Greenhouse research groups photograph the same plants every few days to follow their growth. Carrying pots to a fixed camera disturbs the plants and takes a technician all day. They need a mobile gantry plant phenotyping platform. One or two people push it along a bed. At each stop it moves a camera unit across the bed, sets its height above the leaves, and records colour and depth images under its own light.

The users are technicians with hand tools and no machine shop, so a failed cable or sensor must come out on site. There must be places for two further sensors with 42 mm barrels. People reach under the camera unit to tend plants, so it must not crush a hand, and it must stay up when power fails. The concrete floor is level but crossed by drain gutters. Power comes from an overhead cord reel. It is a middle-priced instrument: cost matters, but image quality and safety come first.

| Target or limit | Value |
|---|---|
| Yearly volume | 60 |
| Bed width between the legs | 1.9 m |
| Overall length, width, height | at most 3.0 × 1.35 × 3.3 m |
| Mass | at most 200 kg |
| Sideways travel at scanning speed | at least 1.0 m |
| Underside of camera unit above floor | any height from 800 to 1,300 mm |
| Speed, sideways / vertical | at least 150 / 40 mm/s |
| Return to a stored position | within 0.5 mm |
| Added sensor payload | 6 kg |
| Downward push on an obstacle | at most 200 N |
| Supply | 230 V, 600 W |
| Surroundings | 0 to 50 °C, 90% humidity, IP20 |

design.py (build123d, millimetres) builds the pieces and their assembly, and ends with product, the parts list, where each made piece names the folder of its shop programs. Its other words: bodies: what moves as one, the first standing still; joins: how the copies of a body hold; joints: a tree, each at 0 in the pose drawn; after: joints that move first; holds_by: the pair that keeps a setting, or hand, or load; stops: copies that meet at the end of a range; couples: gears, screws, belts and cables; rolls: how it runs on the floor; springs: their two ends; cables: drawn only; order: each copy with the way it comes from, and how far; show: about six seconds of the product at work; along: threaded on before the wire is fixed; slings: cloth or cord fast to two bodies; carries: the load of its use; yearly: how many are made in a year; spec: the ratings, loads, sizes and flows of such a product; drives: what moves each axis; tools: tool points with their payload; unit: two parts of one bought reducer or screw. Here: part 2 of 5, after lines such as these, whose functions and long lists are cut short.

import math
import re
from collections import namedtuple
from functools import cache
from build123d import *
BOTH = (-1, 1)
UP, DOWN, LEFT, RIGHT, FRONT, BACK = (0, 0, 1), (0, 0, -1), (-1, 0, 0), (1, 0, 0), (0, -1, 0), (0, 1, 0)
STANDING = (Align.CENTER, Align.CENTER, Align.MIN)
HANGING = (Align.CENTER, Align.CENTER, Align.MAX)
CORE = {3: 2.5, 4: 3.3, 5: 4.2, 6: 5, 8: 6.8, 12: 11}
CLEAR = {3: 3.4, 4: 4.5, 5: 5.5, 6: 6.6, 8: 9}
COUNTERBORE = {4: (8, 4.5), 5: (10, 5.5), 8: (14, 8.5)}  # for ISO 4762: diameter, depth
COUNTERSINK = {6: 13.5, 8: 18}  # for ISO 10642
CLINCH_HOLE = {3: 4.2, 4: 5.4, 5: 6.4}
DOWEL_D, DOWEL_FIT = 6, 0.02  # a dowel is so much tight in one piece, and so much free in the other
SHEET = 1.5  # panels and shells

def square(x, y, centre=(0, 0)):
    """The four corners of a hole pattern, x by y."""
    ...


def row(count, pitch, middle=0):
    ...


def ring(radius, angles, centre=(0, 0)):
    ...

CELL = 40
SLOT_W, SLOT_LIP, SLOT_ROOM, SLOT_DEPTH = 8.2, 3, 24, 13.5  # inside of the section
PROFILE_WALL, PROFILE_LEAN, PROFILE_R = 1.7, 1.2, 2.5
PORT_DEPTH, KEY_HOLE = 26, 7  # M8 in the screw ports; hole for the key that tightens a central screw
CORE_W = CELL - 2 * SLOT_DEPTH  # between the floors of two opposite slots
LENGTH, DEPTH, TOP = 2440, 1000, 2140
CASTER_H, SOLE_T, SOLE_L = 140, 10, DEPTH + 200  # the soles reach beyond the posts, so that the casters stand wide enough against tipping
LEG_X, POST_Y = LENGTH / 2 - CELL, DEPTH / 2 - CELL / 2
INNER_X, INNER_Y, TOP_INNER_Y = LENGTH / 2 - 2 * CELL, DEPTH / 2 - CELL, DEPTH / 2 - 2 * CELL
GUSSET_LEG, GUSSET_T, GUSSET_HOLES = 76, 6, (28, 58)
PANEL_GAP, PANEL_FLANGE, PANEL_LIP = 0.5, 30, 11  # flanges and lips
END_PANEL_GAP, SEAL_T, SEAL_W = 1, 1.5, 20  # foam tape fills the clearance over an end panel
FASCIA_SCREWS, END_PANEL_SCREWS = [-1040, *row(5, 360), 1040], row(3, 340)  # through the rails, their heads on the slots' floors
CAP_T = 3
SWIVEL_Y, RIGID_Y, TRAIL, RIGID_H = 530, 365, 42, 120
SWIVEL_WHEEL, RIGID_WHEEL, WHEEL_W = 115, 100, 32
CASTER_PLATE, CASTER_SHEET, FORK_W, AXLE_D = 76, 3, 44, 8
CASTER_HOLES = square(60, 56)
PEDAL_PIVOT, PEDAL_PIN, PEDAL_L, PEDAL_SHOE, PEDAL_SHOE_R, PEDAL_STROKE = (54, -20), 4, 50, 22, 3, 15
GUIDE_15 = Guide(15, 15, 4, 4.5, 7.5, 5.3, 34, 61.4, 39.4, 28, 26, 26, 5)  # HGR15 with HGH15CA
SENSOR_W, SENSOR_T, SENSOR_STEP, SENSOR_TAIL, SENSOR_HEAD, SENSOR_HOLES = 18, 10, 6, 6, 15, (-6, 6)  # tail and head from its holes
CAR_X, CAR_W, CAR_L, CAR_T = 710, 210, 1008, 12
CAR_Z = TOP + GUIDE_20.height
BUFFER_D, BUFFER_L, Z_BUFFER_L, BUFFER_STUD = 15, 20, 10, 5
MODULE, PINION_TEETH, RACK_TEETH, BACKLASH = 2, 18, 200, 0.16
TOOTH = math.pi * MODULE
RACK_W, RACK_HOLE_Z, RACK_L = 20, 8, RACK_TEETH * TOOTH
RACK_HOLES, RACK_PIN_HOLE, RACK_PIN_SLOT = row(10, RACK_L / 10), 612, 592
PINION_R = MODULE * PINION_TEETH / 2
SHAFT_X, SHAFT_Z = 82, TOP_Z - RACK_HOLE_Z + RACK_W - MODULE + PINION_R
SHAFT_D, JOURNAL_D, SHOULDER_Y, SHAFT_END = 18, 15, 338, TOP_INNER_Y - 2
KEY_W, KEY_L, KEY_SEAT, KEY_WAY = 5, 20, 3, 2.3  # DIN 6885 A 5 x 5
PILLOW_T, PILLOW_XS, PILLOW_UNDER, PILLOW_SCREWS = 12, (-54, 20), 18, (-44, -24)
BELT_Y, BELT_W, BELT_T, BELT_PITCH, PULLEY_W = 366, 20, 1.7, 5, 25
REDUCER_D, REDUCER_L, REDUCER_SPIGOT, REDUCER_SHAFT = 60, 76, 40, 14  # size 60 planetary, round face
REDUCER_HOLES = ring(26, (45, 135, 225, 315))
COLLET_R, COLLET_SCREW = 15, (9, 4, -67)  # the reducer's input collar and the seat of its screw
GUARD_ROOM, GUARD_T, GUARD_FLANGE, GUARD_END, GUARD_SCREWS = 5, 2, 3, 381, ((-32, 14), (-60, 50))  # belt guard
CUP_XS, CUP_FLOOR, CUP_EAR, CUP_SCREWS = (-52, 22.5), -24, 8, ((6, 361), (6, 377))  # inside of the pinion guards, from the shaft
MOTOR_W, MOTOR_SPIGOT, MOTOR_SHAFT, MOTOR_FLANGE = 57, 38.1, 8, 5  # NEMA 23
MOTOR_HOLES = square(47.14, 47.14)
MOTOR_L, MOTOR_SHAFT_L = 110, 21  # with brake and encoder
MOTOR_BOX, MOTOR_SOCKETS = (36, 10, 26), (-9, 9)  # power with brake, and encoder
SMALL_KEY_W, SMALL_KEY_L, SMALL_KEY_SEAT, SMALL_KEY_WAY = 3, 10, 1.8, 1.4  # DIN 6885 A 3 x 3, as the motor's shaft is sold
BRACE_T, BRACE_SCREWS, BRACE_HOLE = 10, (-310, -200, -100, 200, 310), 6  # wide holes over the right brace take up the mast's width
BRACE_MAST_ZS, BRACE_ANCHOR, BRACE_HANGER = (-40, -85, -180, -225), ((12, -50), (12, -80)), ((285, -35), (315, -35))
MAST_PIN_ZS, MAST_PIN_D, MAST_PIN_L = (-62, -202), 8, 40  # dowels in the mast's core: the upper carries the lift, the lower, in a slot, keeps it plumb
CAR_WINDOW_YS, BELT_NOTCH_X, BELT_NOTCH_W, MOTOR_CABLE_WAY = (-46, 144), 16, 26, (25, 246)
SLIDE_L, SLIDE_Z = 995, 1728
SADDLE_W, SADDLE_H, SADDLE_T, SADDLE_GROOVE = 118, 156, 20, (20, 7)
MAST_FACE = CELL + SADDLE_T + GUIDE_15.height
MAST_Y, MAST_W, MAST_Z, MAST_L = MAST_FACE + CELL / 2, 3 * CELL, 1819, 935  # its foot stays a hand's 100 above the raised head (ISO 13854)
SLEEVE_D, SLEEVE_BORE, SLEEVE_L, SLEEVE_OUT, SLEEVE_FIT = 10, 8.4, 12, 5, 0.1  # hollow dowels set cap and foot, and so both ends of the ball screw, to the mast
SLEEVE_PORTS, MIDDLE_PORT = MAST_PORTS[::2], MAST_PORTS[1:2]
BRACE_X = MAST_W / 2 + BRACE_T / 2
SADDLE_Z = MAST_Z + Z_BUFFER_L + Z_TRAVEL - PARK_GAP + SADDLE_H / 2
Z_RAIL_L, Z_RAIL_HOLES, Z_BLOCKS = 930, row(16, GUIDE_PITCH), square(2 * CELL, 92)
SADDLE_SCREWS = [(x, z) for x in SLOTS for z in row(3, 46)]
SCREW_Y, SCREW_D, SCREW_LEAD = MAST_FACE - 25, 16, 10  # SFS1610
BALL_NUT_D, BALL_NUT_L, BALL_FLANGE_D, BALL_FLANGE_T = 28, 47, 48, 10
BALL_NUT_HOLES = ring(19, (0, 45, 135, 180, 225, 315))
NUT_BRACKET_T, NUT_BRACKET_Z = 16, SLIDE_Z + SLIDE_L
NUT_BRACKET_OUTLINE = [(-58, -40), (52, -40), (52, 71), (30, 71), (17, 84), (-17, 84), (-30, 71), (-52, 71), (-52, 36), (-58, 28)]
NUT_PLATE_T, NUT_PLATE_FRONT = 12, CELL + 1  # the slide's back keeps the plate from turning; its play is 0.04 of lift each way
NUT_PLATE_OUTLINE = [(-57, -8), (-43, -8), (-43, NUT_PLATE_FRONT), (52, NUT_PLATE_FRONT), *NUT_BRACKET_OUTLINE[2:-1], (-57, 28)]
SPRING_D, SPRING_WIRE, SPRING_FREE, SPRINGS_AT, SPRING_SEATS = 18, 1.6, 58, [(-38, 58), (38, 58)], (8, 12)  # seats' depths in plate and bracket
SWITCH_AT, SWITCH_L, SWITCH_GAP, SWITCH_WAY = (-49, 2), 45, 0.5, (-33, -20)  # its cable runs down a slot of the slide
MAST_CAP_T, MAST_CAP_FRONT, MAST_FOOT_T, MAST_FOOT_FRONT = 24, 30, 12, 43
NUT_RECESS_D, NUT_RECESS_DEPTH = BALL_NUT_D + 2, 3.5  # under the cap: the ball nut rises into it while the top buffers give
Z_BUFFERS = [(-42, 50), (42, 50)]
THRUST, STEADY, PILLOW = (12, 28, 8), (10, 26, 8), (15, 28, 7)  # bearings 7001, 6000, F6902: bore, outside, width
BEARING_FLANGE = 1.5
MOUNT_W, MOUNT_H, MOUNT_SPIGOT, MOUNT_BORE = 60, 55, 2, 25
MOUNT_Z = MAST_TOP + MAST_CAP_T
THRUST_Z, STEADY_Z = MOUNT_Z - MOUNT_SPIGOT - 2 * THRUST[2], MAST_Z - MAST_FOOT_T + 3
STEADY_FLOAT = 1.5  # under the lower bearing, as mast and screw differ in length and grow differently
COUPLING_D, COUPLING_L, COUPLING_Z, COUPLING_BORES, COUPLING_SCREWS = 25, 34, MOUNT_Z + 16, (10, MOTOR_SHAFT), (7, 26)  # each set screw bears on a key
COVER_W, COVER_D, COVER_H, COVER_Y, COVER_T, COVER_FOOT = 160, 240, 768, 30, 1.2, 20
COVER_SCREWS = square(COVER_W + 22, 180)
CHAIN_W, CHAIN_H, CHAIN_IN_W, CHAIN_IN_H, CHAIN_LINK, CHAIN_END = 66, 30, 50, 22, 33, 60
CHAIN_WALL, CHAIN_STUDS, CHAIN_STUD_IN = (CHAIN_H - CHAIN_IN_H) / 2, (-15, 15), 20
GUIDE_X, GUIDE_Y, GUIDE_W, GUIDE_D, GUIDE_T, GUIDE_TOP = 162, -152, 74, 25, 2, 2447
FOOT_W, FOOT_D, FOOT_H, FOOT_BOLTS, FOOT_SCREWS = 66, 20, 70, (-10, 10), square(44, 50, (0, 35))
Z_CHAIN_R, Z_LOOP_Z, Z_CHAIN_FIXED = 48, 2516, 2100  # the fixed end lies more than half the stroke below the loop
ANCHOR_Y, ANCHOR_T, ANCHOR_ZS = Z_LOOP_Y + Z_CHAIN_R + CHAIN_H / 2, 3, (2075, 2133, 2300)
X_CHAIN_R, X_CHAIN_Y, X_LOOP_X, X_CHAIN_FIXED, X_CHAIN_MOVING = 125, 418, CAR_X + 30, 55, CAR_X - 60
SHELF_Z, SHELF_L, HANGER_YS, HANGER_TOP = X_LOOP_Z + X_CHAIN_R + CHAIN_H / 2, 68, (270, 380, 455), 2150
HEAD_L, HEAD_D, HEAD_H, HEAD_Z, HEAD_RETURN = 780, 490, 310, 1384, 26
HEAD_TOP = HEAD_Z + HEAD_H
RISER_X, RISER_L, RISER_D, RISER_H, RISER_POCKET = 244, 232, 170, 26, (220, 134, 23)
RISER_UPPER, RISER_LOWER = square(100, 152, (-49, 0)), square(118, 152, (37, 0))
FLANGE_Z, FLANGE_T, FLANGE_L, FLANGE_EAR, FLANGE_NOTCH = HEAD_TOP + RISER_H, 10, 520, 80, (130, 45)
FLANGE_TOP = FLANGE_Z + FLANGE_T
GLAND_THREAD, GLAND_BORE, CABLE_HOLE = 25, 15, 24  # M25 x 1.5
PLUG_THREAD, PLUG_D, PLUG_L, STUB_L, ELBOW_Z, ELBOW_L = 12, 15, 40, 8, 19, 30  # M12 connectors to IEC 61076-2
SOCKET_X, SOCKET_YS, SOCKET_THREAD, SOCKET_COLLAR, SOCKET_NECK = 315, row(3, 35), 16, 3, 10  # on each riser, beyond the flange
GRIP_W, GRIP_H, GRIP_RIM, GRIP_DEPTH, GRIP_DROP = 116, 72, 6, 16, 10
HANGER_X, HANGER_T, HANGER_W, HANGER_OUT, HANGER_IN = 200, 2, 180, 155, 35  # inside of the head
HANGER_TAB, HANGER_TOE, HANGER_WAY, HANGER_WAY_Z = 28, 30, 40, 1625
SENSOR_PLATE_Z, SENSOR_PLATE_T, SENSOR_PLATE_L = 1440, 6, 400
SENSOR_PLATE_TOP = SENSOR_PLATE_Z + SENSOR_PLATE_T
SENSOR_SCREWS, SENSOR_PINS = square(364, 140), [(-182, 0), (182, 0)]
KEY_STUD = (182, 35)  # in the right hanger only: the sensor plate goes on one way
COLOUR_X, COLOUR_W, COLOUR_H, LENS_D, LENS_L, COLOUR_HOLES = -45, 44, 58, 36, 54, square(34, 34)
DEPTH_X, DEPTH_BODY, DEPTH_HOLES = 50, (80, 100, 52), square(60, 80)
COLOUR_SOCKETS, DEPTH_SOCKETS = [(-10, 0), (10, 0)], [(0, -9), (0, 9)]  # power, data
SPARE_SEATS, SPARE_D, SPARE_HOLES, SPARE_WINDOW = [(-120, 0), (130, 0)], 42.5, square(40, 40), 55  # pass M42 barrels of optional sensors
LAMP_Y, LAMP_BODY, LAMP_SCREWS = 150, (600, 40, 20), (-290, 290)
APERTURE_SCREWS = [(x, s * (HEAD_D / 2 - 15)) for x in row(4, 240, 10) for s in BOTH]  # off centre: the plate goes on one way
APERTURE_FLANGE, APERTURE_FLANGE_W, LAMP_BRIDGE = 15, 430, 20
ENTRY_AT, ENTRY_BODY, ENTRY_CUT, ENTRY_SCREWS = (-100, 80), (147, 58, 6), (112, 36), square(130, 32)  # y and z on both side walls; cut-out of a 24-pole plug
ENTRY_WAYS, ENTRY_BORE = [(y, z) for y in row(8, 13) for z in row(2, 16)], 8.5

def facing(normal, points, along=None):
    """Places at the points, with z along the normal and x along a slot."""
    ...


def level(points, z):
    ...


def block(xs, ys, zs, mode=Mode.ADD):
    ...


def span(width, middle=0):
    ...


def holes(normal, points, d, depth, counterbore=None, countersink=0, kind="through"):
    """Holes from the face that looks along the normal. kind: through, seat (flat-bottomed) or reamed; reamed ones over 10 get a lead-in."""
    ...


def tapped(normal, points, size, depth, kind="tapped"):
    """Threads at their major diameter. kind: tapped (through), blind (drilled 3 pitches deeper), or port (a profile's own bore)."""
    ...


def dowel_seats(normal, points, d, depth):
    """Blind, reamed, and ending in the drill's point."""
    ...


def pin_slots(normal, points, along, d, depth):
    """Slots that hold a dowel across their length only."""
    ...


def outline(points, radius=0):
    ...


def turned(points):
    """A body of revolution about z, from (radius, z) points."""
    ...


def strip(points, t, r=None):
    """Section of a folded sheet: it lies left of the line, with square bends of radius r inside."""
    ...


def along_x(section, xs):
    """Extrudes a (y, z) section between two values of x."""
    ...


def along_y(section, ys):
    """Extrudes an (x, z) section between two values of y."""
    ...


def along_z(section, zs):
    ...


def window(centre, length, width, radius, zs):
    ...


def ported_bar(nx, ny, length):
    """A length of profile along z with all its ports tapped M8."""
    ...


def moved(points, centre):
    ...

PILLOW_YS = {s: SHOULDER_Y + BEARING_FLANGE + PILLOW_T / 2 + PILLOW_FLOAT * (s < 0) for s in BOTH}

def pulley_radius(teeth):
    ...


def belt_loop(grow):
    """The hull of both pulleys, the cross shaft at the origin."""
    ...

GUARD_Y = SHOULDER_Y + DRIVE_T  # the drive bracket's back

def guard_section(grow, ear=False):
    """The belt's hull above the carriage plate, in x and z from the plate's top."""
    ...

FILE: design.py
def make_belt_guard():
    """Screwed to the drive bracket, so that it follows when the belt is tensioned."""
    seat = GUARD_Y + SHEET
    with BuildPart() as guard:
        along_y(guard_section(GUARD_ROOM + GUARD_T, ear=True), (seat, seat + GUARD_FLANGE))
        along_y(guard_section(GUARD_ROOM + GUARD_T), (seat, GUARD_END + GUARD_T))
        block((SHAFT_X, CAR_W / 2), (seat, GUARD_END + GUARD_T), (1, 1 + GUARD_FLANGE))  # toe over the plate's notch
        extrude(Plane.XZ.offset(-seat) * guard_section(GUARD_ROOM), GUARD_END - seat, dir=BACK, mode=Mode.SUBTRACT)
        holes(FRONT, [(x, seat, z) for x, z in GUARD_SCREWS], CLEAR[4], GUARD_FLANGE)
    return guard.part


def pinion_guard(s):
    """A cup under the carriage plate round a pinion and the pulley's place; it clears rack and rail by 2. x and z from the shaft."""
    t, top, near, far = GUARD_T, CAR_Z - SHAFT_Z, PILLOW_YS[s] + PILLOW_T / 2 + 0.5, SHAFT_END + 1.5
    rack_top, ear = MODULE - PINION_R, [(x - SHAFT_X, s * y) for x, y in CUP_SCREWS]
    with BuildPart() as cup:
        block((CUP_XS[0] - t, CUP_XS[1] + t), (s * near, s * (far + t)), (CUP_FLOOR - t, top))
        block((ear[0][0] - 8, CUP_XS[0]), (ear[0][1] - s * 7, ear[1][1] + s * 7), (top - CUP_EAR, top))
        block(CUP_XS, (s * near, s * far), (CUP_FLOOR, top), Mode.SUBTRACT)
        block(span(CAR_W), (s * (TOP_INNER_Y - RACK_W - 2), s * POST_Y), (CUP_FLOOR - t, rack_top + 2), Mode.SUBTRACT)
        block(span(CAR_W), (s * SHAFT_END, s * POST_Y), (CUP_FLOOR - t, TOP - SHAFT_Z + 2), Mode.SUBTRACT)
        if s > 0:  # tongue that shuts the mouth of the belt's notch
            block((CUP_XS[1], CUP_XS[1] + t), span(BELT_NOTCH_W - 1, BELT_Y), (top, top + CAR_T))
        holes(UP, level(ear, top), CLEAR[4], CUP_EAR)
    return cup.part


def make_front_cup():
    return pinion_guard(-1)


def make_rear_cup():
    return pinion_guard(1)


def make_chain_hanger():
    """Carries the moving end of the long chain; origin on the left brace's face, level with the shelf."""
    t = ANCHOR_T
    with BuildPart() as hanger:
        along_y(strip([(-t, HANGER_TOP - SHELF_Z), (-t, 0), (SHELF_L - t, 0)], t), HANGER_YS[:2])
        block((2 * t, SHELF_L - t), HANGER_YS[1:], (0, t))
        holes(RIGHT, [(0, y, CAR_Z + z - SHELF_Z) for y, z in BRACE_HANGER], CLEAR[5], t)
        holes(UP, [(X_CHAIN_MOVING + CHAIN_STUD_IN - CAR_X + BRACE_X + BRACE_T / 2, X_CHAIN_Y + y, t) for y in CHAIN_STUDS], 4, t)
    return hanger.part


def chain_anchor(side):
    """Holds an upright chain's fixed end and backs its fixed run; x and y as on the carriage."""
    face, tip, t = BRACE_X + BRACE_T / 2, GUIDE_X + CHAIN_W / 2, ANCHOR_T
    low, waist, top = (z - ANCHOR_ZS[0] for z in ANCHOR_ZS)
    line = [(side * face, BRACE_ANCHOR[0][0] + 14), (side * face, ANCHOR_Y), (side * tip, ANCHOR_Y)]
    with BuildPart() as anchor:
        along_z(strip(line[::side], t), (low, waist))
        block(span(CHAIN_W, side * GUIDE_X), (ANCHOR_Y, ANCHOR_Y + t), (waist, top))
        holes((-side, 0, 0), [(side * face, y, CAR_Z + z - ANCHOR_ZS[0]) for y, z in BRACE_ANCHOR], CLEAR[5], t)
        holes(FRONT, [(side * GUIDE_X + x, ANCHOR_Y, Z_CHAIN_FIXED + CHAIN_STUD_IN - ANCHOR_ZS[0]) for x in CHAIN_STUDS], 4, t)
    return anchor.part


def make_left_anchor():
    return chain_anchor(-1)


def make_right_anchor():
    return chain_anchor(1)


def make_cover_half():
    """One side with its foot and one end; two of them, turned half round, are welded at the corners."""
    x, y, t = COVER_W / 2, COVER_D / 2, COVER_T
    with BuildPart() as half:
        along_z(strip([(-x, -y), (x, -y), (x, y - t)], t), (3 * t, COVER_H))
        along_y(strip([(x - t, 4 * t), (x - t, 0), (x + COVER_FOOT, 0)], t), (3 * t - y, y - t))
        holes(UP, level([p for p in COVER_SCREWS if p[0] > 0], t), CLEAR[4], t)
    return half.part


def make_cover_cap():
    with BuildPart() as cap:
        with BuildSketch():
            RectangleRounded(COVER_W - 2 * COVER_T, COVER_D - 2 * COVER_T, COVER_T)
        extrude(amount=-COVER_T)
    return cap.part


# ---------------------------------------------------------------- lift

def make_mast():
    with BuildPart() as mast:
        ported_bar(3, 1, MAST_L)
        for s in BOTH:
            holes((s, 0, 0), [(s * (MAST_W / 2 - SLOT_DEPTH), 0, CAR_Z + z - MAST_Z) for z in MAST_PIN_ZS], MAST_PIN_D - DOWEL_FIT, CORE_W, kind="reamed")
        for end, z in ((DOWN, 0), (UP, MAST_L)):  # the jig locates on the face that carries the guide rails
            dowel_seats(end, [(x, 0, z) for x, _ in SLEEVE_PORTS], SLEEVE_D + SLEEVE_FIT, SLEEVE_OUT + 1)
    return mast.part


def make_slide():
    with BuildPart() as slide:
        ported_bar(2, 2, SLIDE_L)
        holes(FRONT, [(x, -CELL, SADDLE_Z + z - SLIDE_Z) for x, z in SADDLE_SCREWS], KEY_HOLE, 2 * CELL)
    return slide.part


def mast_plate(front, t):
    along_z(outline([(-MAST_W / 2, front), (MAST_W / 2, front), (MAST_W / 2, MAST_FACE + CELL), (-MAST_W / 2, MAST_FACE + CELL)], 3), (0, t))


def make_mast_cap():
    """The ball screw hangs from the shoulder of its bore."""
    with BuildPart() as cap:
        mast_plate(MAST_CAP_FRONT, MAST_CAP_T)
        holes(UP, [(0, SCREW_Y, MAST_CAP_T)], THRUST[1], MOUNT_Z - THRUST_Z, kind="reamed")
        holes(UP, [(0, SCREW_Y, MAST_CAP_T)], 24, MAST_CAP_T)
        holes(UP, level(MIDDLE_PORT, MAST_CAP_T), CLEAR[8], MAST_CAP_T, counterbore=COUNTERBORE[8])
        holes(UP, level(SLEEVE_PORTS, MAST_CAP_T), SLEEVE_D - DOWEL_FIT, MAST_CAP_T, counterbore=COUNTERBORE[8], kind="reamed")
        tapped(UP, level(moved(MOTOR_HOLES, (0, SCREW_Y)), MAST_CAP_T), 5, 14, "blind")
        holes(DOWN, [(0, SCREW_Y, 0)], NUT_RECESS_D, NUT_RECESS_DEPTH, kind="seat")
        tapped(DOWN, level(Z_BUFFERS, 0), 4, 8, "blind")
    return cap.part


def make_mast_foot():
    with BuildPart() as foot:
        mast_plate(MAST_FOOT_FRONT, MAST_FOOT_T)
        holes(UP, [(0, SCREW_Y, MAST_FOOT_T)], STEADY[1] + 0.02, MAST_Z - STEADY_Z + STEADY_FLOAT, kind="reamed")  # the ring floats, so the screw can grow
        holes(UP, [(0, SCREW_Y, MAST_FOOT_T)], 22, MAST_FOOT_T)
        holes(UP, level(MIDDLE_PORT, MAST_FOOT_T), CLEAR[8], MAST_FOOT_T)
        holes(UP, level(SLEEVE_PORTS, MAST_FOOT_T), SLEEVE_D - DOWEL_FIT, MAST_FOOT_T, kind="reamed")
        tapped(UP, level(Z_BUFFERS, MAST_FOOT_T), 4, MAST_FOOT_T)
    return foot.part


def make_motor_mount():
    """Its spigot centres it in the mast cap and clamps the outer rings of the thrust bearings."""
    with BuildPart() as mount:
        with BuildSketch():
            RectangleRounded(MOUNT_W, MOUNT_W, 4)
        extrude(amount=MOUNT_H)
        Cylinder((THRUST[1] - 0.04) / 2, MOUNT_SPIGOT, align=HANGING)
        holes(UP, [(0, 0, MOUNT_H)], MOTOR_SPIGOT + 0.02, 4, kind="reamed")
        holes(UP, [(0, 0, MOUNT_H)], 30, MOUNT_H - 12)
        holes(UP, [(0, 0, MOUNT_H)], MOUNT_BORE, MOUNT_H + MOUNT_SPIGOT)
        holes(UP, level(MOTOR_HOLES, MOUNT_H), CLEAR[5], MOUNT_H)
        holes(FRONT, [(0, -MOUNT_W / 2, COUPLING_Z + z - MOUNT_Z) for z in COUPLING_SCREWS], 10, MOUNT_W / 2 - 10)
    return mount.part


Z_BLOCK_SCREWS = [p for at in Z_BLOCKS for p in square(GUIDE_15.across, GUIDE_15.along, at)]


def make_saddle():
    """The slide's face on y = 0, the guide blocks behind."""
    with BuildPart() as saddle:
        block(span(SADDLE_W), (0, SADDLE_T), span(SADDLE_H))
        block(span(SADDLE_GROOVE[0]), (SADDLE_T - SADDLE_GROOVE[1], SADDLE_T), span(SADDLE_H), Mode.SUBTRACT)
        holes(FRONT, [(x, 0, z) for x, z in Z_BLOCK_SCREWS], CLEAR[4], SADDLE_T, counterbore=COUNTERBORE[4])
        tapped(FRONT, [(x, 0, z) for x, z in SADDLE_SCREWS], 8, SADDLE_T)
    return saddle.part


def make_nut_bracket():
    """Tops the slide and rests on the nut plate; the ball nut's body slides in its bore."""
    t = NUT_BRACKET_T
    with BuildPart() as bracket:
        along_z(outline(NUT_BRACKET_OUTLINE, 5), (0, t))
        holes(DOWN, [(0, SCREW_Y, 0)], BALL_NUT_D + 0.2, t, kind="reamed")
        holes(DOWN, level(SPRINGS_AT, 0), SPRING_D + 1, SPRING_SEATS[1], kind="seat")
        holes(DOWN, level(square(CELL, CELL), 0), CLEAR[8], t)
        holes(DOWN, level([SWITCH_WAY], 0), 6, t)
        tapped(DOWN, level([SWITCH_AT], 0), PLUG_THREAD, t)
    return bracket.part


def make_nut_plate():
    """Screwed to the ball nut; the contact switch watches its tongue."""
    t = NUT_PLATE_T
    with BuildPart() as plate:
        along_z(outline(NUT_PLATE_OUTLINE, 5), (0, t))
        holes(UP, [(0, SCREW_Y, t)], BALL_NUT_D + 0.04, t, kind="reamed")
        holes(UP, level(SPRINGS_AT, t), SPRING_D + 1, SPRING_SEATS[0], kind="seat")
        tapped(UP, level(moved(BALL_NUT_HOLES, (0, SCREW_Y)), t), 5, t)
    return plate.part


FOOT_Y = GUIDE_Y + GUIDE_T + FOOT_D / 2
FLANGE_RISER_SCREWS = [(s * (RISER_X + x), y) for s in BOTH for x, y in RISER_UPPER]
FLANGE_FOOT_BOLTS = [(s * GUIDE_X + x, FOOT_Y) for s in BOTH for x in FOOT_BOLTS]


def make_head_flange():
    y, (inner, outer), nose = RISER_D / 2, span(FLANGE_EAR, GUIDE_X), GUIDE_Y - 4
    half = [(inner, -y), (inner, nose), (outer, nose), (outer, -y), (FLANGE_L / 2, -y), (FLANGE_L / 2, y), (FLANGE_NOTCH[0] / 2, y), (FLANGE_NOTCH[0] / 2, FLANGE_NOTCH[1])]
    with BuildPart() as flange:
        along_z(outline(half + [(-x, y) for x, y in half[::-1]], 6), (0, FLANGE_T))
        window((0, 0), 2 * CELL + 0.3, 2 * CELL + 0.3, PROFILE_R + 0.1, (SLIDE_Z - FLANGE_Z, FLANGE_T))  # register for the slide
        holes(DOWN, level(square(CELL, CELL), 0), CLEAR[8], FLANGE_T, countersink=COUNTERSINK[8])
        holes(UP, level(FLANGE_RISER_SCREWS, FLANGE_T), CLEAR[6], FLANGE_T)
        tapped(UP, level(FLANGE_FOOT_BOLTS, FLANGE_T), 6, FLANGE_T)
    return flange.part


def make_guide_foot():
    with BuildPart() as foot:
        Box(FOOT_W, FOOT_D, FOOT_H, align=STANDING)
        holes(UP, [(x, 0, FOOT_H) for x in FOOT_BOLTS], CLEAR[6], FOOT_H)
        tapped(FRONT, [(x, -FOOT_D / 2, z) for x, z in FOOT_SCREWS], 5, FOOT_D)
    return foot.part


def make_chain_guide():
    """A duct that rises from the head to a chain's moving end; its face on y = 0."""
    x, height = GUIDE_W / 2, GUIDE_TOP - FLANGE_TOP
    with BuildPart() as guide:
        along_z(strip([(-x, GUIDE_D), (-x, 0), (x, 0), (x, GUIDE_D)], GUIDE_T), (0, height))
        holes(FRONT, [(x, 0, z) for x, z in FOOT_SCREWS], CLEAR[5], GUIDE_T)
        holes(FRONT, [(x, 0, height - CHAIN_END + CHAIN_STUD_IN) for x in CHAIN_STUDS], 4, GUIDE_T)
    return guide.part


# ---------------------------------------------------------------- imaging head

SHELL_SCREWS = [(s * (RISER_X + x), y) for s in BOTH for x, y in RISER_LOWER]


def make_riser():
    with BuildPart() as riser:
        with BuildSketch():
            RectangleRounded(RISER_L, RISER_D, 3)
        extrude(amount=RISER_H)
        window((0, 0), *RISER_POCKET[:2], 10, (0, RISER_POCKET[2]))
        tapped(DOWN, level(RISER_UPPER + RISER_LOWER, 0), 6, RISER_H)
        holes(UP, [(SOCKET_X - RISER_X, y, RISER_H) for y in SOCKET_YS], SOCKET_THREAD + 0.5, RISER_H - RISER_POCKET[2])
    return riser.part


def make_head_shell():
    y = HEAD_D / 2
    with BuildPart() as shell:
        along_x(strip([(y - HEAD_RETURN, 0), (y, 0), (y, HEAD_H), (-y, HEAD_H), (-y, 0), (HEAD_RETURN - y, 0)], SHEET), span(HEAD_L))
        holes(UP, level(SHELL_SCREWS, HEAD_H), CLEAR[6], SHEET)
        for s in BOTH:  # under the risers' sockets
            window((s * SOCKET_X, 0), 2 * PLUG_D, SOCKET_YS[-1] - SOCKET_YS[0] + 2 * PLUG_D, 10, (HEAD_H - SHEET, HEAD_H))
        holes(DOWN, level(APERTURE_SCREWS, 0), CLINCH_HOLE[4], SHEET)
    return shell.part


def make_head_end():
    with BuildPart() as end:
        with BuildSketch():
            RectangleRounded(HEAD_D - 2 * SHEET, HEAD_H - 2 * SHEET, SHEET)
            with Locations((0, -GRIP_DROP)):
                Rectangle(GRIP_W - 2 * GRIP_RIM, GRIP_H - 2 * GRIP_RIM, mode=Mode.SUBTRACT)
        extrude(amount=-SHEET)
    return end.part


def make_hanger():
    """A channel that hangs the sensor plate from a riser; its deep cheeks take the traverse's starts and stops. x as in the head, the foot on z = 0."""
    height, t, y, tip = HEAD_TOP - SHEET - SENSOR_PLATE_TOP, HANGER_T, HANGER_W / 2, HANGER_X + HANGER_OUT
    with BuildPart() as hanger:
        along_z(strip([(tip, y), (HANGER_X - t, y), (HANGER_X - t, -y), (tip, -y)], t), (3 * t, height - 3 * t))
        extrude(Plane.XZ * outline([(HANGER_X + HANGER_TOE, 3 * t), (tip, 3 * t), (tip, height - HANGER_TOE)]), y, both=True, mode=Mode.SUBTRACT)
        along_y(strip([(HANGER_X - HANGER_IN, 0), (HANGER_X, 0), (HANGER_X, 4 * t)], t), span(HANGER_W - 6 * t))
        for s in BOTH:
            along_x(strip([(s * y, height - 4 * t), (s * y, height), (s * (y - HANGER_TAB), height)][::s], t), (HANGER_X + 2 * t, tip))
        holes(UP, level([p for p in SHELL_SCREWS if p[0] > 0], height), CLEAR[6], t)
        holes(RIGHT, [(HANGER_X, 0, HANGER_WAY_Z - SENSOR_PLATE_TOP)], HANGER_WAY, t)
        holes(DOWN, level([p for p in SENSOR_SCREWS if p[0] > 0], 0), CLINCH_HOLE[5], t)
        holes(DOWN, level(SENSOR_PINS[1:], 0), DOWEL_D + 0.3, t)
        holes(DOWN, level([KEY_STUD], 0), 4, t)
    return hanger.part


def make_sensor_plate():
    t = SENSOR_PLATE_T
    with BuildPart() as plate:
        with BuildSketch():
            RectangleRounded(SENSOR_PLATE_L, HANGER_W, 8)
        extrude(amount=t)
        holes(UP, level(SENSOR_SCREWS + [KEY_STUD], t), CLEAR[5], t)
        holes(UP, level(SENSOR_PINS, t), DOWEL_D - DOWEL_FIT, t, kind="reamed")
        holes(UP, [(COLOUR_X, 0, t), (DEPTH_X, 0, t)], LENS_D + 2, t)
        holes(UP, level(SPARE_SEATS, t), SPARE_D, t)
        holes(UP, level(moved(COLOUR_HOLES, (COLOUR_X, 0)), t), CLEAR[3], t)
        holes(UP, level(moved(DEPTH_HOLES, (DEPTH_X, 0)) + [p for seat in SPARE_SEATS for p in moved(SPARE_HOLES, seat)], t), CLEAR[4], t)
    return plate.part


LAMP_BOLTS = [(x, s * LAMP_Y) for s in BOTH for x in LAMP_SCREWS]


def make_aperture_plate():
    """Its ends are folded up inside the head, and a bridge across each lamp's window holds its middle."""
    x, t, pane = HEAD_L / 2 - SHEET - 1, SHEET, (LAMP_BODY[0] - 40 - LAMP_BRIDGE) / 2
    with BuildPart() as plate:
        along_y(strip([(-x, APERTURE_FLANGE), (-x, -t), (x, -t), (x, APERTURE_FLANGE)], t), span(APERTURE_FLANGE_W))
        with BuildSketch():
            RectangleRounded(2 * (x - 3 * t), HEAD_D - 4 * t, 3)
        extrude(amount=-t)
        with BuildSketch():
            with Locations((COLOUR_X, 0)):
                Circle(30)
            with Locations((DEPTH_X, 0)):
                RectangleRounded(*DEPTH_BODY[:2], 8)
            with Locations(*SPARE_SEATS):
                Circle(SPARE_WINDOW / 2)
            with Locations(*square(pane + LAMP_BRIDGE, 2 * LAMP_Y)):
                RectangleRounded(pane, LAMP_BODY[1] - 10, 4)
        extrude(amount=-t, mode=Mode.SUBTRACT)
        holes(UP, level(APERTURE_SCREWS + LAMP_BOLTS, 0), CLEAR[4], SHEET)
    return plate.part

# ---------------------------------------------------------------- bought: fasteners

HEX_KEY = {3: 2.5, 4: 3, 5: 4, 6: 5, 8: 6}
CAP_HEAD = {3: 5.5, 4: 7, 5: 8.5, 6: 10, 8: 13}
BUTTON_HEAD = {3: 5.7, 4: 7.6, 5: 9.5, 6: 10.5, 8: 14}
NUT, WASHER = {3: (5.5, 2.4), 4: (7, 3.2)}, {6: (6.4, 12, 1.6)}
CLINCH_BODY = {3: (6.3, 1.5), 4: (7.9, 2), 5: (8.7, 2)}
TOOTHED = {4: (4.3, 8, 0.5), 6: (6.4, 11, 0.7)}  # DIN 6797 A


def hexagon(across, zs, mode=Mode.ADD):
    with BuildSketch() as section:
        RegularPolygon(across / 2, 6, major_radius=False)
    extrude(Plane.XY.offset(zs[0]) * section.sketch, zs[1] - zs[0], dir=UP, mode=mode)


@cache
def make_standard(name):
    """Screws, nuts, studs and pins by their catalogue names."""
    kind = name.split()[0]
    d, length = (int(n or 0) for n in re.search(r" M?(\d+)(?:x(\d+))?", name).groups())
    r, tip = d / 2, min(0.12 * d, 0.6)
    shank = [(0, -length), (r - tip, -length), (r, tip - length)]
    with BuildPart() as part:
        if kind == "ISO4762":
            head = CAP_HEAD[d] / 2
            add(turned(shank + [(r, 0), (head, 0), (head, 0.9 * d), (0.9 * head, d), (0, d)]))
            hexagon(HEX_KEY[d], (0.45 * d, d), Mode.SUBTRACT)
        elif kind == "ISO7380":
            head, high = BUTTON_HEAD[d] / 2, 0.55 * d
            add(turned(shank + [(r, 0), (head, 0), (head, 0.15 * high), (0.9 * head, 0.4 * high), (0.68 * head, 0.78 * high), (0.42 * head, high), (0, high)]))
            hexagon(0.6 * d, (0.4 * high, high), Mode.SUBTRACT)
        elif kind == "ISO10642":
            add(turned(shank + [(r, -0.62 * d), (1.12 * d, 0), (0, 0)]))
            hexagon(0.62 * d, (-0.44 * d, 0), Mode.SUBTRACT)
        elif kind == "ISO4026":
            add(turned(shank + [(r, 0), (0, 0)]))
            hexagon(r, (-0.49 * d, 0), Mode.SUBTRACT)
        elif kind == "ISO7089":
            Cylinder(WASHER[d][1] / 2, WASHER[d][2], align=STANDING)
            Hole(WASHER[d][0] / 2)
        elif kind == "ISO4032":
            hexagon(NUT[d][0], (0, NUT[d][1]))
            Hole(r)
        elif kind == "CLINCH":
            across, high = CLINCH_BODY[d]
            add(turned([(r, -0.9), (CLINCH_HOLE[d] / 2, -0.9), (CLINCH_HOLE[d] / 2, 0), (across / 2, 0), (across / 2, high), (r, high)]))
        elif kind == "STANDOFF":
            Cylinder(CLINCH_HOLE[d] / 2, length, align=STANDING)
            Hole(r)
        else:  # clinch studs and dowels
            add(turned([(0, 0), (r, 0), (r, length - tip), (r - tip, length), (0, length)]))
    return part.part


SLOT_NUT_ZS = (-0.6, -SLOT_LIP - 5.5)


@cache
def make_slot_nut(size, sprung):
    """Origin on the profile's face, x along the slot. A spring ball on the slot's floor keeps it where it is put."""
    (top, floor), length = SLOT_NUT_ZS, 8 + 1.5 * size
    half = [(3.9, top), (3.9, -SLOT_LIP), (9.5, -SLOT_LIP), (9.5, floor)]
    with BuildPart() as nut:
        along_x(outline([(-y, z) for y, z in half] + half[::-1]), span(length))
        Hole(size / 2)
        if sprung:
            with Locations((length / 2 - 2, 0)):
                add(turned([(0, floor), (1.8, floor), (1.8, 1.5 - SLOT_DEPTH), (0.6, -SLOT_DEPTH), (0, -SLOT_DEPTH)]))
    return nut.part


def make_key(width=KEY_W, length=KEY_L):
    with BuildPart() as key:
        with BuildSketch():
            SlotOverall(length, width, rotation=90)
        extrude(amount=width)
    return key.part


def small_key_seat(shaft_d, z):
    """In the front of an upright shaft."""
    with Locations(*facing(FRONT, [(0, SMALL_KEY_SEAT - shaft_d / 2, z)], RIGHT)):
        add(make_key(SMALL_KEY_W, SMALL_KEY_L), mode=Mode.SUBTRACT)


def make_hollow_dowel():
    r, bore = SLEEVE_D / 2, SLEEVE_BORE / 2
    with BuildPart() as sleeve:
        add(turned([(bore, 0), (r - 0.4, 0), (r, 0.8), (r, SLEEVE_L - 0.8), (r - 0.4, SLEEVE_L), (bore, SLEEVE_L)]))
    return sleeve.part


def make_circlip():
    """DIN 471 for a 10 shaft."""
    with BuildPart() as clip:
        add(turned([(4.8, 0), (6.6, 0), (6.6, 1), (4.8, 1)]))
        block((0, 8), span(2), (0, 1), Mode.SUBTRACT)
    return clip.part


def make_toothed_washer(size):
    bore, outside, t = TOOTHED[size]
    with BuildPart() as washer:
        Cylinder(outside / 2, t, align=STANDING)
        Hole(bore / 2)
        with PolarLocations(outside / 2, 10):
            Box(2, 0.6, 2 * t, mode=Mode.SUBTRACT)
    return washer.part


def make_grommet(hole, t):
    r, bore = hole / 2, hole / 2 - 3
    with BuildPart() as grommet:
        add(turned([(bore, -2), (r + 2, -2), (r + 2, 0), (r, 0), (r, t), (r + 2, t), (r + 2, t + 2), (bore, t + 2)]))
    return grommet.part


def make_blanking_plug():
    """Its rim lies on z = 0, outside; the barb of its skirt catches behind the sheet."""
    r = SPARE_WINDOW / 2
    with BuildPart() as blank:
        add(turned([(0, 1.5), (r + 1, 1.5), (r + 2, 0), (r - 0.1, 0), (r - 0.1, -SHEET), (r + 0.4, -SHEET), (r - 0.5, -8), (r - 1.3, -8), (r - 1.3, 0), (0, 0)]))
        with PolarLocations(r, 8):
            Box(6, 2, 8, align=HANGING, mode=Mode.SUBTRACT)
    return blank.part


def make_cable_entry():
    with BuildPart() as entry:  # it splits, so cables lie in with their plugs on; its slit grommets grip them, and are drawn open
        with BuildSketch():
            RectangleRounded(*ENTRY_BODY[:2], 5)
        extrude(amount=ENTRY_BODY[2])
        holes(UP, level(ENTRY_WAYS, ENTRY_BODY[2]), ENTRY_BORE, ENTRY_BODY[2])
        holes(UP, level(ENTRY_SCREWS, ENTRY_BODY[2]), CLEAR[4], ENTRY_BODY[2])
    return entry.part


def make_buffer(length):
    with BuildPart() as buffer:
        add(turned([(0, -BUFFER_STUD), (2, -BUFFER_STUD), (2, 0), (BUFFER_D / 2, 0), (BUFFER_D / 2, length - 3), (BUFFER_D / 2 - 2, length), (0, length)]))
    return buffer.part


def make_gland():
    r, bore = GLAND_THREAD / 2, GLAND_BORE / 2
    with BuildPart() as gland:
        add(turned([(bore, -9), (r, -9), (r, 0), (15, 0), (15, 24), (13, 30), (10, 32), (bore, 32)]))
    return gland.part


def make_ring_nut(thread):
    with BuildPart() as nut:
        hexagon(thread + 5, (0, 5))
        Hole(thread / 2)
    return nut.part


def stubs(normal, points):
    """M12 sockets that stand on a face, each with its coding rib."""
    r = PLUG_THREAD / 2
    with Locations(*facing(normal, points)):
        add(turned([(0, 0), (r, 0), (r, STUB_L), (r - 1.5, STUB_L), (r - 1.5, 2), (0, 2)]))
        with Locations((r - 1.5, 0, 2)):
            Box(1.5, 1.5, STUB_L - 3, align=STANDING)


def make_plug(angled=False):
    """Origin at the foot of its socket; an angled one's cable leaves along +x."""
    r, nut = PLUG_THREAD / 2, PLUG_D / 2
    tail = [(r + 0.5, ELBOW_Z + r + 1), (0, ELBOW_Z + r + 1)] if angled else [(r + 0.5, PLUG_L - 12), (4.5, PLUG_L), (0, PLUG_L)]
    with BuildPart() as plug:  # its contacts are left out
        add(turned([(0, STUB_L), (r, STUB_L), (r, 1), (nut, 1), (nut, 12), (r + 0.5, 12), *tail]))
        if angled:
            with Locations(*facing(RIGHT, [(0, 0, ELBOW_Z)])):
                Cylinder(r - 0.5, ELBOW_L, align=STANDING)
    return plug.part


def make_socket_cap():
    r = PLUG_THREAD / 2
    with BuildPart() as cap:
        add(turned([(0, STUB_L), (r, STUB_L), (r, 1), (PLUG_D / 2, 1), (PLUG_D / 2, STUB_L + 2), (0, STUB_L + 2)]))
    return cap.part


def make_head_socket():
    """Its collar on z = 0; it takes a plug from each side."""
    with BuildPart() as socket:
        hexagon(SOCKET_THREAD + 4, (0, SOCKET_COLLAR))
        Cylinder(SOCKET_THREAD / 2, SOCKET_NECK, align=HANGING)
        stubs(UP, [(0, 0, SOCKET_COLLAR)])
        stubs(DOWN, [(0, 0, -SOCKET_NECK)])
    return socket.part


# ---------------------------------------------------------------- bought: frame fittings and casters

def make_gusset(slots):
    """Corner at the origin: one leg under the rail along +x, the other down the post."""
    leg, t, width = GUSSET_LEG, GUSSET_T, slots * CELL - 2
    with BuildPart() as gusset:
        along_y(outline([(0, 0), (0, -leg), (t, -leg), (t, -t), (leg, -t), (leg, 0)]), span(width))
        for s in BOTH:
            along_y(outline([(t, -t), (t, -leg), (leg, -t)]), span(4, s * (width / 2 - 2)))
        holes(UP, [(x, y, 0) for x in GUSSET_HOLES for y in row(slots, CELL)], CLEAR[8], t)
        holes(LEFT, [(0, y, -z) for z in GUSSET_HOLES for y in row(slots, CELL)], CLEAR[8], t)
    return gusset.part


def make_end_cap():
    with BuildPart() as cap:
        with BuildSketch():
            RectangleRounded(2 * CELL, CELL, PROFILE_R)
        extrude(amount=CAP_T)
        with GridLocations(CELL, 0, 2, 1):
            Cylinder((CORE[8] + 0.06) / 2, 10, align=HANGING)
    return cap.part


def make_gasket():
    """Origin on the rail's face; it stands on the slot's floor and grips a panel's lip."""
    with BuildPart() as gasket:
        block(span(2 * (INNER_Y - PANEL_GAP)), span(SLOT_W), (-SLOT_DEPTH, -SHEET))
        block(span(2 * (INNER_Y - PANEL_GAP)), span(SLOT_W + 4), (-SLOT_LIP - 3, -SLOT_LIP))
        block(span(2 * INNER_Y), span(SHEET), (-PANEL_LIP - 0.5, 0), Mode.SUBTRACT)
    return gasket.part


def make_panel_seal():
    with BuildPart() as seal:
        Box(2 * (TOP_INNER_Y - 1), SEAL_W, SEAL_T, align=STANDING)
        holes(UP, [(x, 0, SEAL_T) for x in END_PANEL_SCREWS], CLEAR[4], SEAL_T)
    return seal.part


def caster_plate():
    with BuildSketch() as plate:
        RectangleRounded(CASTER_PLATE, CASTER_PLATE, 8)
        with Locations(*CASTER_HOLES):
            Circle(CLEAR[6] / 2, mode=Mode.SUBTRACT)
    along_z(plate.sketch, (-CASTER_SHEET, 0))


def fork_legs(side_view, axle):
    for s in BOTH:
        along_x(side_view, span(CASTER_SHEET, s * (FORK_W - CASTER_SHEET) / 2))
    with Locations(*facing(RIGHT, [(0, *axle)])):
        Cylinder(AXLE_D / 2, FORK_W)
    with Locations(*facing(RIGHT, [(s * (FORK_W / 2 + 2), *axle) for s in BOTH])):
        Cylinder(6.5, 4)


SWIVEL_AXLE, RIGID_AXLE = (TRAIL, SWIVEL_WHEEL / 2 - CASTER_H), (0, RIGID_WHEEL / 2 - RIGID_H)


def make_swivel_plate():
    with BuildPart() as top:
        caster_plate()
        add(turned([(0, -21), (12, -21), (12, -18.05), (8, -18.05), (8, -10), (25, -10), (28, -7), (28, -CASTER_SHEET), (0, -CASTER_SHEET)]))
    return top.part


def make_swivel_fork():
    (y, z), heel = SWIVEL_AXLE, PEDAL_PIVOT[0] + 5
    with BuildSketch() as leg:  # its leading edge sweeps down to the axle
        with BuildLine():
            Polyline((-27, -24), (-27, -15), (heel, -15), (heel, -26), (y + 10, -36), (y + 10, z))
            ThreePointArc((y + 10, z), (y + 6, z - 8), (y - 4, z - 9))
            RadiusArc((y - 4, z - 9), (-27, -24), 110)
        make_face()
    with BuildPart() as fork:
        add(turned([(0, -18), (28, -18), (28, -12), (25, -10.05), (0, -10.05)]))
        block(span(FORK_W), (-22, y + 4), (-18, -15))
        Hole(8.05)
        fork_legs(leg.sketch, SWIVEL_AXLE)
        with Locations(*facing(RIGHT, [(0, *PEDAL_PIVOT)])):
            Cylinder(PEDAL_PIN / 2, FORK_W)
    return fork.part


def make_brake_pedal():
    """Released, about its pin; x along the trail, y up. Trodden down, it goes past centre and holds wheel and swivel; the swivel's pawl is left out"""
    wheel, width = Vector(*SWIVEL_AXLE) - Vector(*PEDAL_PIVOT), FORK_W - 2 * CASTER_SHEET - 0.4
    spread = math.acos((wheel.length ** 2 + PEDAL_SHOE ** 2 - (SWIVEL_WHEEL / 2 + PEDAL_SHOE_R) ** 2) / (2 * wheel.length * PEDAL_SHOE))
    (x, y), = ring(PEDAL_SHOE, [math.degrees(math.atan2(wheel.Y, wheel.X) + spread) + PEDAL_STROKE])
    with BuildPart() as pedal:
        with BuildSketch():
            Polygon((-16, 5), (0, 5), (0, -2), (x, y), (x + 2, 3), (PEDAL_L, -9), (PEDAL_L, -7), (x + 2, 5), (10, 7), (-16, 7), align=None)
            Circle(PEDAL_PIN)
            with Locations((x, y)):
                Circle(PEDAL_SHOE_R)
            Circle(PEDAL_PIN / 2 + 0.03, mode=Mode.SUBTRACT)
        extrude(amount=width / 2, both=True)
    return pedal.part


def make_rigid_fork():
    with BuildPart() as fork:
        caster_plate()
        fork_legs(outline([(-37, -0.5), (-10, RIGID_AXLE[1] - 10), (10, RIGID_AXLE[1] - 10), (37, -0.5)], 5), RIGID_AXLE)
    return fork.part


def make_wheel(d):
    r, w, hub = d / 2, WHEEL_W / 2, FORK_W / 2 - CASTER_SHEET - 0.2
    half = [(AXLE_D / 2 + 0.03, hub), (9, hub), (9, w), (17, w), (19, w - 6), (r - 18, w - 6), (r - 16, w), (r - 5, w), (r - 1.5, w - 4), (r, w - 10)]
    with BuildPart() as wheel:
        add(turned([(x, -z) for x, z in half] + half[::-1]))
    return wheel.part


# ---------------------------------------------------------------- bought: guides and drives

def rail_section(g, play=0):
    w, h = g.rail_w / 2 + play, g.rail_h + play
    half = [(w, -play), (w, 0.3 * h), (0.7 * w, 0.45 * h), (0.7 * w, 0.6 * h), (w, 0.75 * h), (w, h - 1), (w - 1, h)]
    return outline(half + [(-y, z) for y, z in half[::-1]])


def make_guide_rail(g, length, stations):
    with BuildPart() as rail:
        along_x(rail_section(g), span(length))
        holes(UP, [(x, 0, g.rail_h) for x in stations], g.hole, g.rail_h, counterbore=(g.bore_d, g.bore_h))
    return rail.part


def make_guide_block(g, nipple=False):
    """Steel body, ball return caps, wipers and a grease nipple; origin on the rail's seat."""
    with BuildPart() as runner:
        block(span(g.body), span(g.width), (4.5, g.height))
        block(span(g.length - 6), span(g.width - 1), (4.5, g.height - 1))
        block(span(g.length), span(g.width - 3), (4.5, g.height - 3))
        extrude(Plane.YZ * rail_section(g, 0.04), g.length, both=True, mode=Mode.SUBTRACT)
        holes(UP, level(square(g.along, g.across), g.height), g.screw, g.thread)
        if nipple:
            with Locations(*facing(LEFT, [(-g.length / 2, 0, g.height - 7)])):
                add(turned([(0, 0), (3.5, 0), (3.5, 4), (2, 5), (3, 8), (2, 10), (0, 10)]))
    return runner.part


def make_rack():
    """Its seat on y = 0, the holes on z = 0, a gap between teeth in the middle. Each end has a pin hole and a pin slot, so that it serves front and rear."""
    pitch_line, lean = RACK_W - RACK_HOLE_Z - MODULE, math.tan(math.radians(20))
    tip, root = pitch_line + MODULE, pitch_line - 1.25 * MODULE
    tooth = [(TOOTH / 4 - 1.25 * MODULE * lean, root), (TOOTH / 4 + MODULE * lean, tip), (3 * TOOTH / 4 - MODULE * lean, tip), (3 * TOOTH / 4 + 1.25 * MODULE * lean, root)]
    teeth = [(k * TOOTH - RACK_L / 2 + x, z) for k in range(RACK_TEETH) for x, z in tooth]
    with BuildPart() as rack:
        along_y(outline([(RACK_L / 2, -RACK_HOLE_Z), (RACK_L / 2, root), *teeth[::-1], (-RACK_L / 2, root), (-RACK_L / 2, -RACK_HOLE_Z)]), (0, RACK_W))
        holes(BACK, [(x, RACK_W, 0) for x in RACK_HOLES], CLEAR[6], RACK_W, counterbore=(11, 7))
        holes(BACK, [(s * RACK_PIN_HOLE, RACK_W, 0) for s in BOTH], DOWEL_D + DOWEL_FIT, RACK_W)
        pin_slots(BACK, [(s * RACK_PIN_SLOT, RACK_W, 0) for s in BOTH], RIGHT, DOWEL_D, RACK_W)
    return rack.part


def make_pulley(teeth, bore, flanged):
    """Keyway and set screw toward +x."""
    r = pulley_radius(teeth)
    with BuildPart() as pulley:
        with BuildSketch():
            Circle(r)
            with PolarLocations(r - 0.6, teeth):
                Circle(1.55, mode=Mode.SUBTRACT)
        extrude(amount=PULLEY_W / 2, both=True)
        if flanged:
            with Locations(*[(0, 0, s * (PULLEY_W - 1.5) / 2) for s in BOTH]):
                Cylinder(r + 2.5, 1.5)
        Hole(bore / 2 + 0.01)
        block((0, bore / 2 + KEY_WAY), span(KEY_W), span(PULLEY_W), Mode.SUBTRACT)
        holes(RIGHT, [(r, 0, 0)], 4, r - bore / 2)
    return pulley.part


def make_belt():
    with BuildPart() as belt:  # its teeth are left out
        along_y(belt_loop(BELT_T), span(BELT_W))
        extrude(Plane.XZ * belt_loop(0), BELT_W, both=True, mode=Mode.SUBTRACT)
    return belt.part


def make_bearing_ring(size, outer, flanged=False):
    bore, outside, width = size
    split = bore / 2 + 0.16 * (outside - bore)
    lip = [(outside / 2 + 1.2, 0), (outside / 2 + 1.2, BEARING_FLANGE), (outside / 2, BEARING_FLANGE)] if flanged else [(outside / 2, 0)]
    with BuildPart() as race:
        add(turned([(split + 0.05, 0), *lip, (outside / 2, width), (split + 0.05, width)] if outer else [(bore / 2, 0), (split, 0), (split, width), (bore / 2, width)]))
    return race.part


def rotor_section(length, play=0):
    r = MOTOR_SHAFT / 2 + play
    return [(0, -70 - play), (r, -70 - play), (r, -60 - play), (17 + play, -60 - play), (17 + play, play - 14), (r, play - 14), (r, length), (0, length)]


MOTOR_STUBS = [(x, MOTOR_W / 2 + MOTOR_BOX[1], 4 + MOTOR_BOX[2] / 2 - MOTOR_L) for x in MOTOR_SOCKETS]


def make_motor():
    """Face on z = 0, brake and encoder at the far end, their two sockets toward +y."""
    with BuildPart() as motor:
        with BuildSketch():
            RectangleRounded(MOTOR_W, MOTOR_W, 4)
        extrude(amount=-MOTOR_L)
        with BuildSketch(Plane.XY.offset(-MOTOR_FLANGE)):
            with PolarLocations(38, 4, 45):
                Rectangle(20, 30)
        extrude(amount=-MOTOR_L, mode=Mode.SUBTRACT)
        Cylinder(MOTOR_SPIGOT / 2, 1.6, align=STANDING)
        block(span(MOTOR_BOX[0]), (0, MOTOR_STUBS[0][1]), span(MOTOR_BOX[2], MOTOR_STUBS[0][2]))
        stubs(BACK, MOTOR_STUBS)
        add(turned(rotor_section(2, 0.05)), mode=Mode.SUBTRACT)
        holes(UP, level(MOTOR_HOLES, 0), 5.2, MOTOR_FLANGE)
    return motor.part


def make_rotor():
    with BuildPart() as rotor:
        add(turned(rotor_section(MOTOR_SHAFT_L)))
        small_key_seat(MOTOR_SHAFT, MOUNT_Z + MOUNT_H - COUPLING_Z - COUPLING_SCREWS[1])
    return rotor.part


def carrier_section(play=0):
    return [(0, -40 - play), (22 + play, -40 - play), (22 + play, play - 24), (8.5 + play, play - 24), (8.5 + play, 4), (REDUCER_SHAFT / 2, 4), (REDUCER_SHAFT / 2, 40), (0, 40)]


def sun_section(play=0):
    return [(0, 3 - REDUCER_L - 2 * play), (COLLET_R + play, 3 - REDUCER_L - 2 * play), (COLLET_R + play, play - 61), (10 + play, play - 61), (10 + play, -52 - play), (13 + play, -52 - play), (13 + play, play - 46), (5 + play, play - 46), (5 + play, play - 40.1), (0, play - 40.1)]


def make_reducer():
    """Output face on z = 0, the motor flange below."""
    with BuildPart() as case:
        Cylinder(REDUCER_D / 2, REDUCER_L, align=HANGING)
        Cylinder(REDUCER_SPIGOT / 2, 3, align=STANDING)
        block(span(REDUCER_D), span(REDUCER_D), (-REDUCER_L, 29 - REDUCER_L))
        add(turned(carrier_section(0.05)), mode=Mode.SUBTRACT)
        add(turned(sun_section(0.05)), mode=Mode.SUBTRACT)
        holes(DOWN, [(0, 0, -REDUCER_L)], MOTOR_SPIGOT, 3)
        holes(BACK, [(COLLET_SCREW[0], REDUCER_D / 2, COLLET_SCREW[2])], 8, REDUCER_D / 2)
        holes(UP, level(REDUCER_HOLES, 0), 5, 12)
        holes(DOWN, level(MOTOR_HOLES, -REDUCER_L), 4, 10)
    return case.part


def make_reducer_output():
    with BuildPart() as output:
        add(turned(carrier_section()))
        block(span(KEY_W), (0, REDUCER_SHAFT / 2 + KEY_W - KEY_SEAT), span(KEY_L, BELT_Y - SHOULDER_Y))
    return output.part


def make_reducer_input():
    """Sun pinion with the collet that grips the motor's shaft."""
    with BuildPart() as sun:
        add(turned(sun_section()))
        holes(DOWN, [(0, 0, -REDUCER_L)], MOTOR_SHAFT + 0.02, MOTOR_SHAFT_L + 1)
        x, seat, z = COLLET_SCREW
        block((0, COLLET_R), span(1), span(12, z), Mode.SUBTRACT)
        holes(BACK, [(x, COLLET_R, z)], CLEAR[4], COLLET_R, counterbore=(7.5, COLLET_R - seat))
        holes(BACK, [(x, 0, z)], 4, COLLET_R)
    return sun.part


def make_ball_screw():
    """Ends machined for BK12 and BF12 supports; z as on the mast, from its foot."""
    z = lambda height: height - MAST_Z
    r, low, high, seat, end = SCREW_D / 2, z(STEADY_Z), z(THRUST_Z), z(COUPLING_Z - 4), z(COUPLING_Z + 14)
    with BuildPart() as screw:  # the ball track is left out
        add(turned([(0, low - 4), (4.5, low - 4), (5, low - 3.5), (5, low - 1.1), (4.8, low - 1.1), (4.8, low), (5, low), (5, low + STEADY[2]), (7, low + STEADY[2]), (r, low + STEADY[2] + 1),
                    (r, high), (THRUST[0] / 2, high), (THRUST[0] / 2, seat), (5, seat), (5, end - 0.5), (4.5, end), (0, end)]))
        small_key_seat(COUPLING_BORES[0], z(COUPLING_Z + COUPLING_SCREWS[0]))
    return screw.part


def make_ball_nut():
    with BuildPart() as nut:
        with BuildSketch():
            Circle(BALL_FLANGE_D / 2)
            Rectangle(BALL_FLANGE_D, 40, mode=Mode.INTERSECT)
        extrude(amount=BALL_FLANGE_T)
        Cylinder(BALL_NUT_D / 2, BALL_NUT_L - BALL_FLANGE_T, align=HANGING)
        Hole(SCREW_D / 2 + 0.03)
        holes(UP, level(BALL_NUT_HOLES, BALL_FLANGE_T), CLEAR[5], BALL_FLANGE_T)
    return nut.part


def make_locknut():
    with BuildPart() as nut:
        add(turned([(6, 0), (8.2, 0), (8.2, 2), (10.5, 2), (10.5, 10), (6, 10)]))
        with PolarLocations(10.5, 4):
            Box(3, 3, 20, mode=Mode.SUBTRACT)
    return nut.part


def make_coupling():
    r, waist = COUPLING_D / 2, COUPLING_L / 2
    with BuildPart() as coupling:
        add(turned([(5.01, 0), (r, 0), (r, waist - 4), (r - 1, waist - 4), (r - 1, waist + 4), (r, waist + 4), (r, COUPLING_L), (4.01, COUPLING_L), (4.01, waist), (5.01, waist)]))
        for bore, zs in zip(COUPLING_BORES, ((0, waist), (waist, COUPLING_L))):
            block(span(SMALL_KEY_W), (-bore / 2 - SMALL_KEY_WAY, 0), zs, Mode.SUBTRACT)
        holes(FRONT, [(0, -r, z) for z in COUPLING_SCREWS], 4, r)
    return coupling.part


def make_sensor():
    """Its back on z = 0, its holes on x = 0, the sensing head toward +x."""
    with BuildPart() as sensor:
        block((-SENSOR_TAIL, SENSOR_HEAD), span(SENSOR_W), (0, SENSOR_STEP))
        block(span(SENSOR_W, SENSOR_HEAD), span(SENSOR_W), (0, SENSOR_T))
        holes(UP, [(0, y, SENSOR_STEP) for y in SENSOR_HOLES], 3.2, SENSOR_STEP)
    return sensor.part


def make_contact_switch():
    """Its sensing face on z = 0."""
    with BuildPart() as switch:
        Cylinder(PLUG_THREAD / 2, SWITCH_L, align=STANDING)
    return switch.part


def make_relief_spring():
    with BuildPart() as spring:
        Cylinder(SPRING_D / 2, sum(SPRING_SEATS), align=STANDING)
        Hole(SPRING_D / 2 - SPRING_WIRE)
    return spring.part


def chain_band(radius, legs, height):
    """Side view of a chain: the loop above the origin, the runs hanging at -y and +y."""
    inner, outer = radius - height / 2, radius + height / 2
    with BuildSketch() as band:
        with BuildLine():
            ThreePointArc((outer, 0), (0, outer), (-outer, 0))
            Polyline((-outer, 0), (-outer, -legs[0]), (-inner, -legs[0]), (-inner, 0))
            ThreePointArc((-inner, 0), (0, inner), (inner, 0))
            Polyline((inner, 0), (inner, -legs[1]), (outer, -legs[1]), (outer, 0))
        make_face()
    return band.sketch


def make_chain(radius, legs, windows=()):
    """Energy chain whose crossbars snap open, so that cables lie in with their plugs on; the end brackets are open on the inside of the loop."""
    outer, bends = radius + CHAIN_H / 2, round(math.pi * radius / CHAIN_LINK)
    seams = [Location((s * r, -k * CHAIN_LINK, 0)) for s, leg in zip(BOTH, legs) for k in range(1, int((leg - CHAIN_END) / CHAIN_LINK) + 1) for r in (outer, outer - CHAIN_H)]
    seams += [Rot(0, 0, 180 * k / bends) * Pos(r, 0) for k in range(bends + 1) for r in (outer, outer - CHAIN_H)]
    with BuildPart() as chain:
        with BuildSketch(Plane.YZ):
            add(chain_band(radius, legs, CHAIN_H))
            with Locations(*seams):
                Rectangle(2, 1.5, mode=Mode.SUBTRACT)
        extrude(amount=CHAIN_W / 2, both=True)
        extrude(Plane.YZ * chain_band(radius, legs, CHAIN_IN_H), CHAIN_IN_W / 2, both=True, mode=Mode.SUBTRACT)
        for s, leg in zip(BOTH, legs):
            block(span(CHAIN_IN_W), (s * (outer - CHAIN_H), s * radius), (-leg, CHAIN_END - 15 - leg), Mode.SUBTRACT)
            holes((0, s, 0), [(x, s * outer, CHAIN_STUD_IN - leg) for x in CHAIN_STUDS], CLEAR[4], CHAIN_WALL)
        for s, z, height in windows:
            block(span(24), span(CHAIN_H + 2, s * radius), span(height, z - Z_LOOP_Z), Mode.SUBTRACT)
    return chain.part


# ---------------------------------------------------------------- bought: cameras, controls and electrics

def make_grip():
    w, h = GRIP_W - 2 * GRIP_RIM - 0.4, GRIP_H - 2 * GRIP_RIM - 0.2
    with BuildPart() as grip:
        with BuildSketch():
            RectangleRounded(GRIP_W, GRIP_H, 3)
        extrude(amount=2)
        block(span(w), span(h), (-GRIP_DEPTH, 0))
        for s in BOTH:  # barbs
            along_x(outline([(s * h / 2, -SHEET), (s * (h / 2 + 0.6), -SHEET), (s * h / 2, -SHEET - 4)]), span(30))
        window((0, 0), w - 4, h - 4, 3, (2 - GRIP_DEPTH, 2))
        block(span(w - 4), (h / 2 - 16, h / 2 - 2), (-1, 2))
    return grip.part


def make_colour_camera():
    """Lens mount face on z = 0, the lens below."""
    r = LENS_D / 2
    with BuildPart() as camera:
        Box(COLOUR_W, COLOUR_W, COLOUR_H, align=STANDING)
        add(turned([(0, 0), (r - 3, 0), (r - 3, -12), (r, -12), (r, -24), (r - 1, -24), (r - 1, -30), (r, -30), (r, -LENS_L), (r - 3, -LENS_L), (r - 5, 3 - LENS_L), (0, 2 - LENS_L)]))
        stubs(UP, level(COLOUR_SOCKETS, COLOUR_H))
        holes(DOWN, level(COLOUR_HOLES, 0), 3, 6)
    return camera.part


def make_depth_camera():
    with BuildPart() as camera:
        with BuildSketch():
            RectangleRounded(*DEPTH_BODY[:2], 6)
        extrude(amount=-DEPTH_BODY[2])
        with Locations(*DEPTH_SOCKETS):
            Cylinder(PLUG_D / 2, SENSOR_PLATE_T, align=STANDING)
        stubs(UP, level(DEPTH_SOCKETS, SENSOR_PLATE_T))
        holes(DOWN, [(0, 0, -DEPTH_BODY[2])], 24, 3)
        holes(DOWN, level(square(40, 60), -DEPTH_BODY[2]), 12, 1.5)
        holes(UP, level(DEPTH_HOLES, 0), 4, 8)
    return camera.part
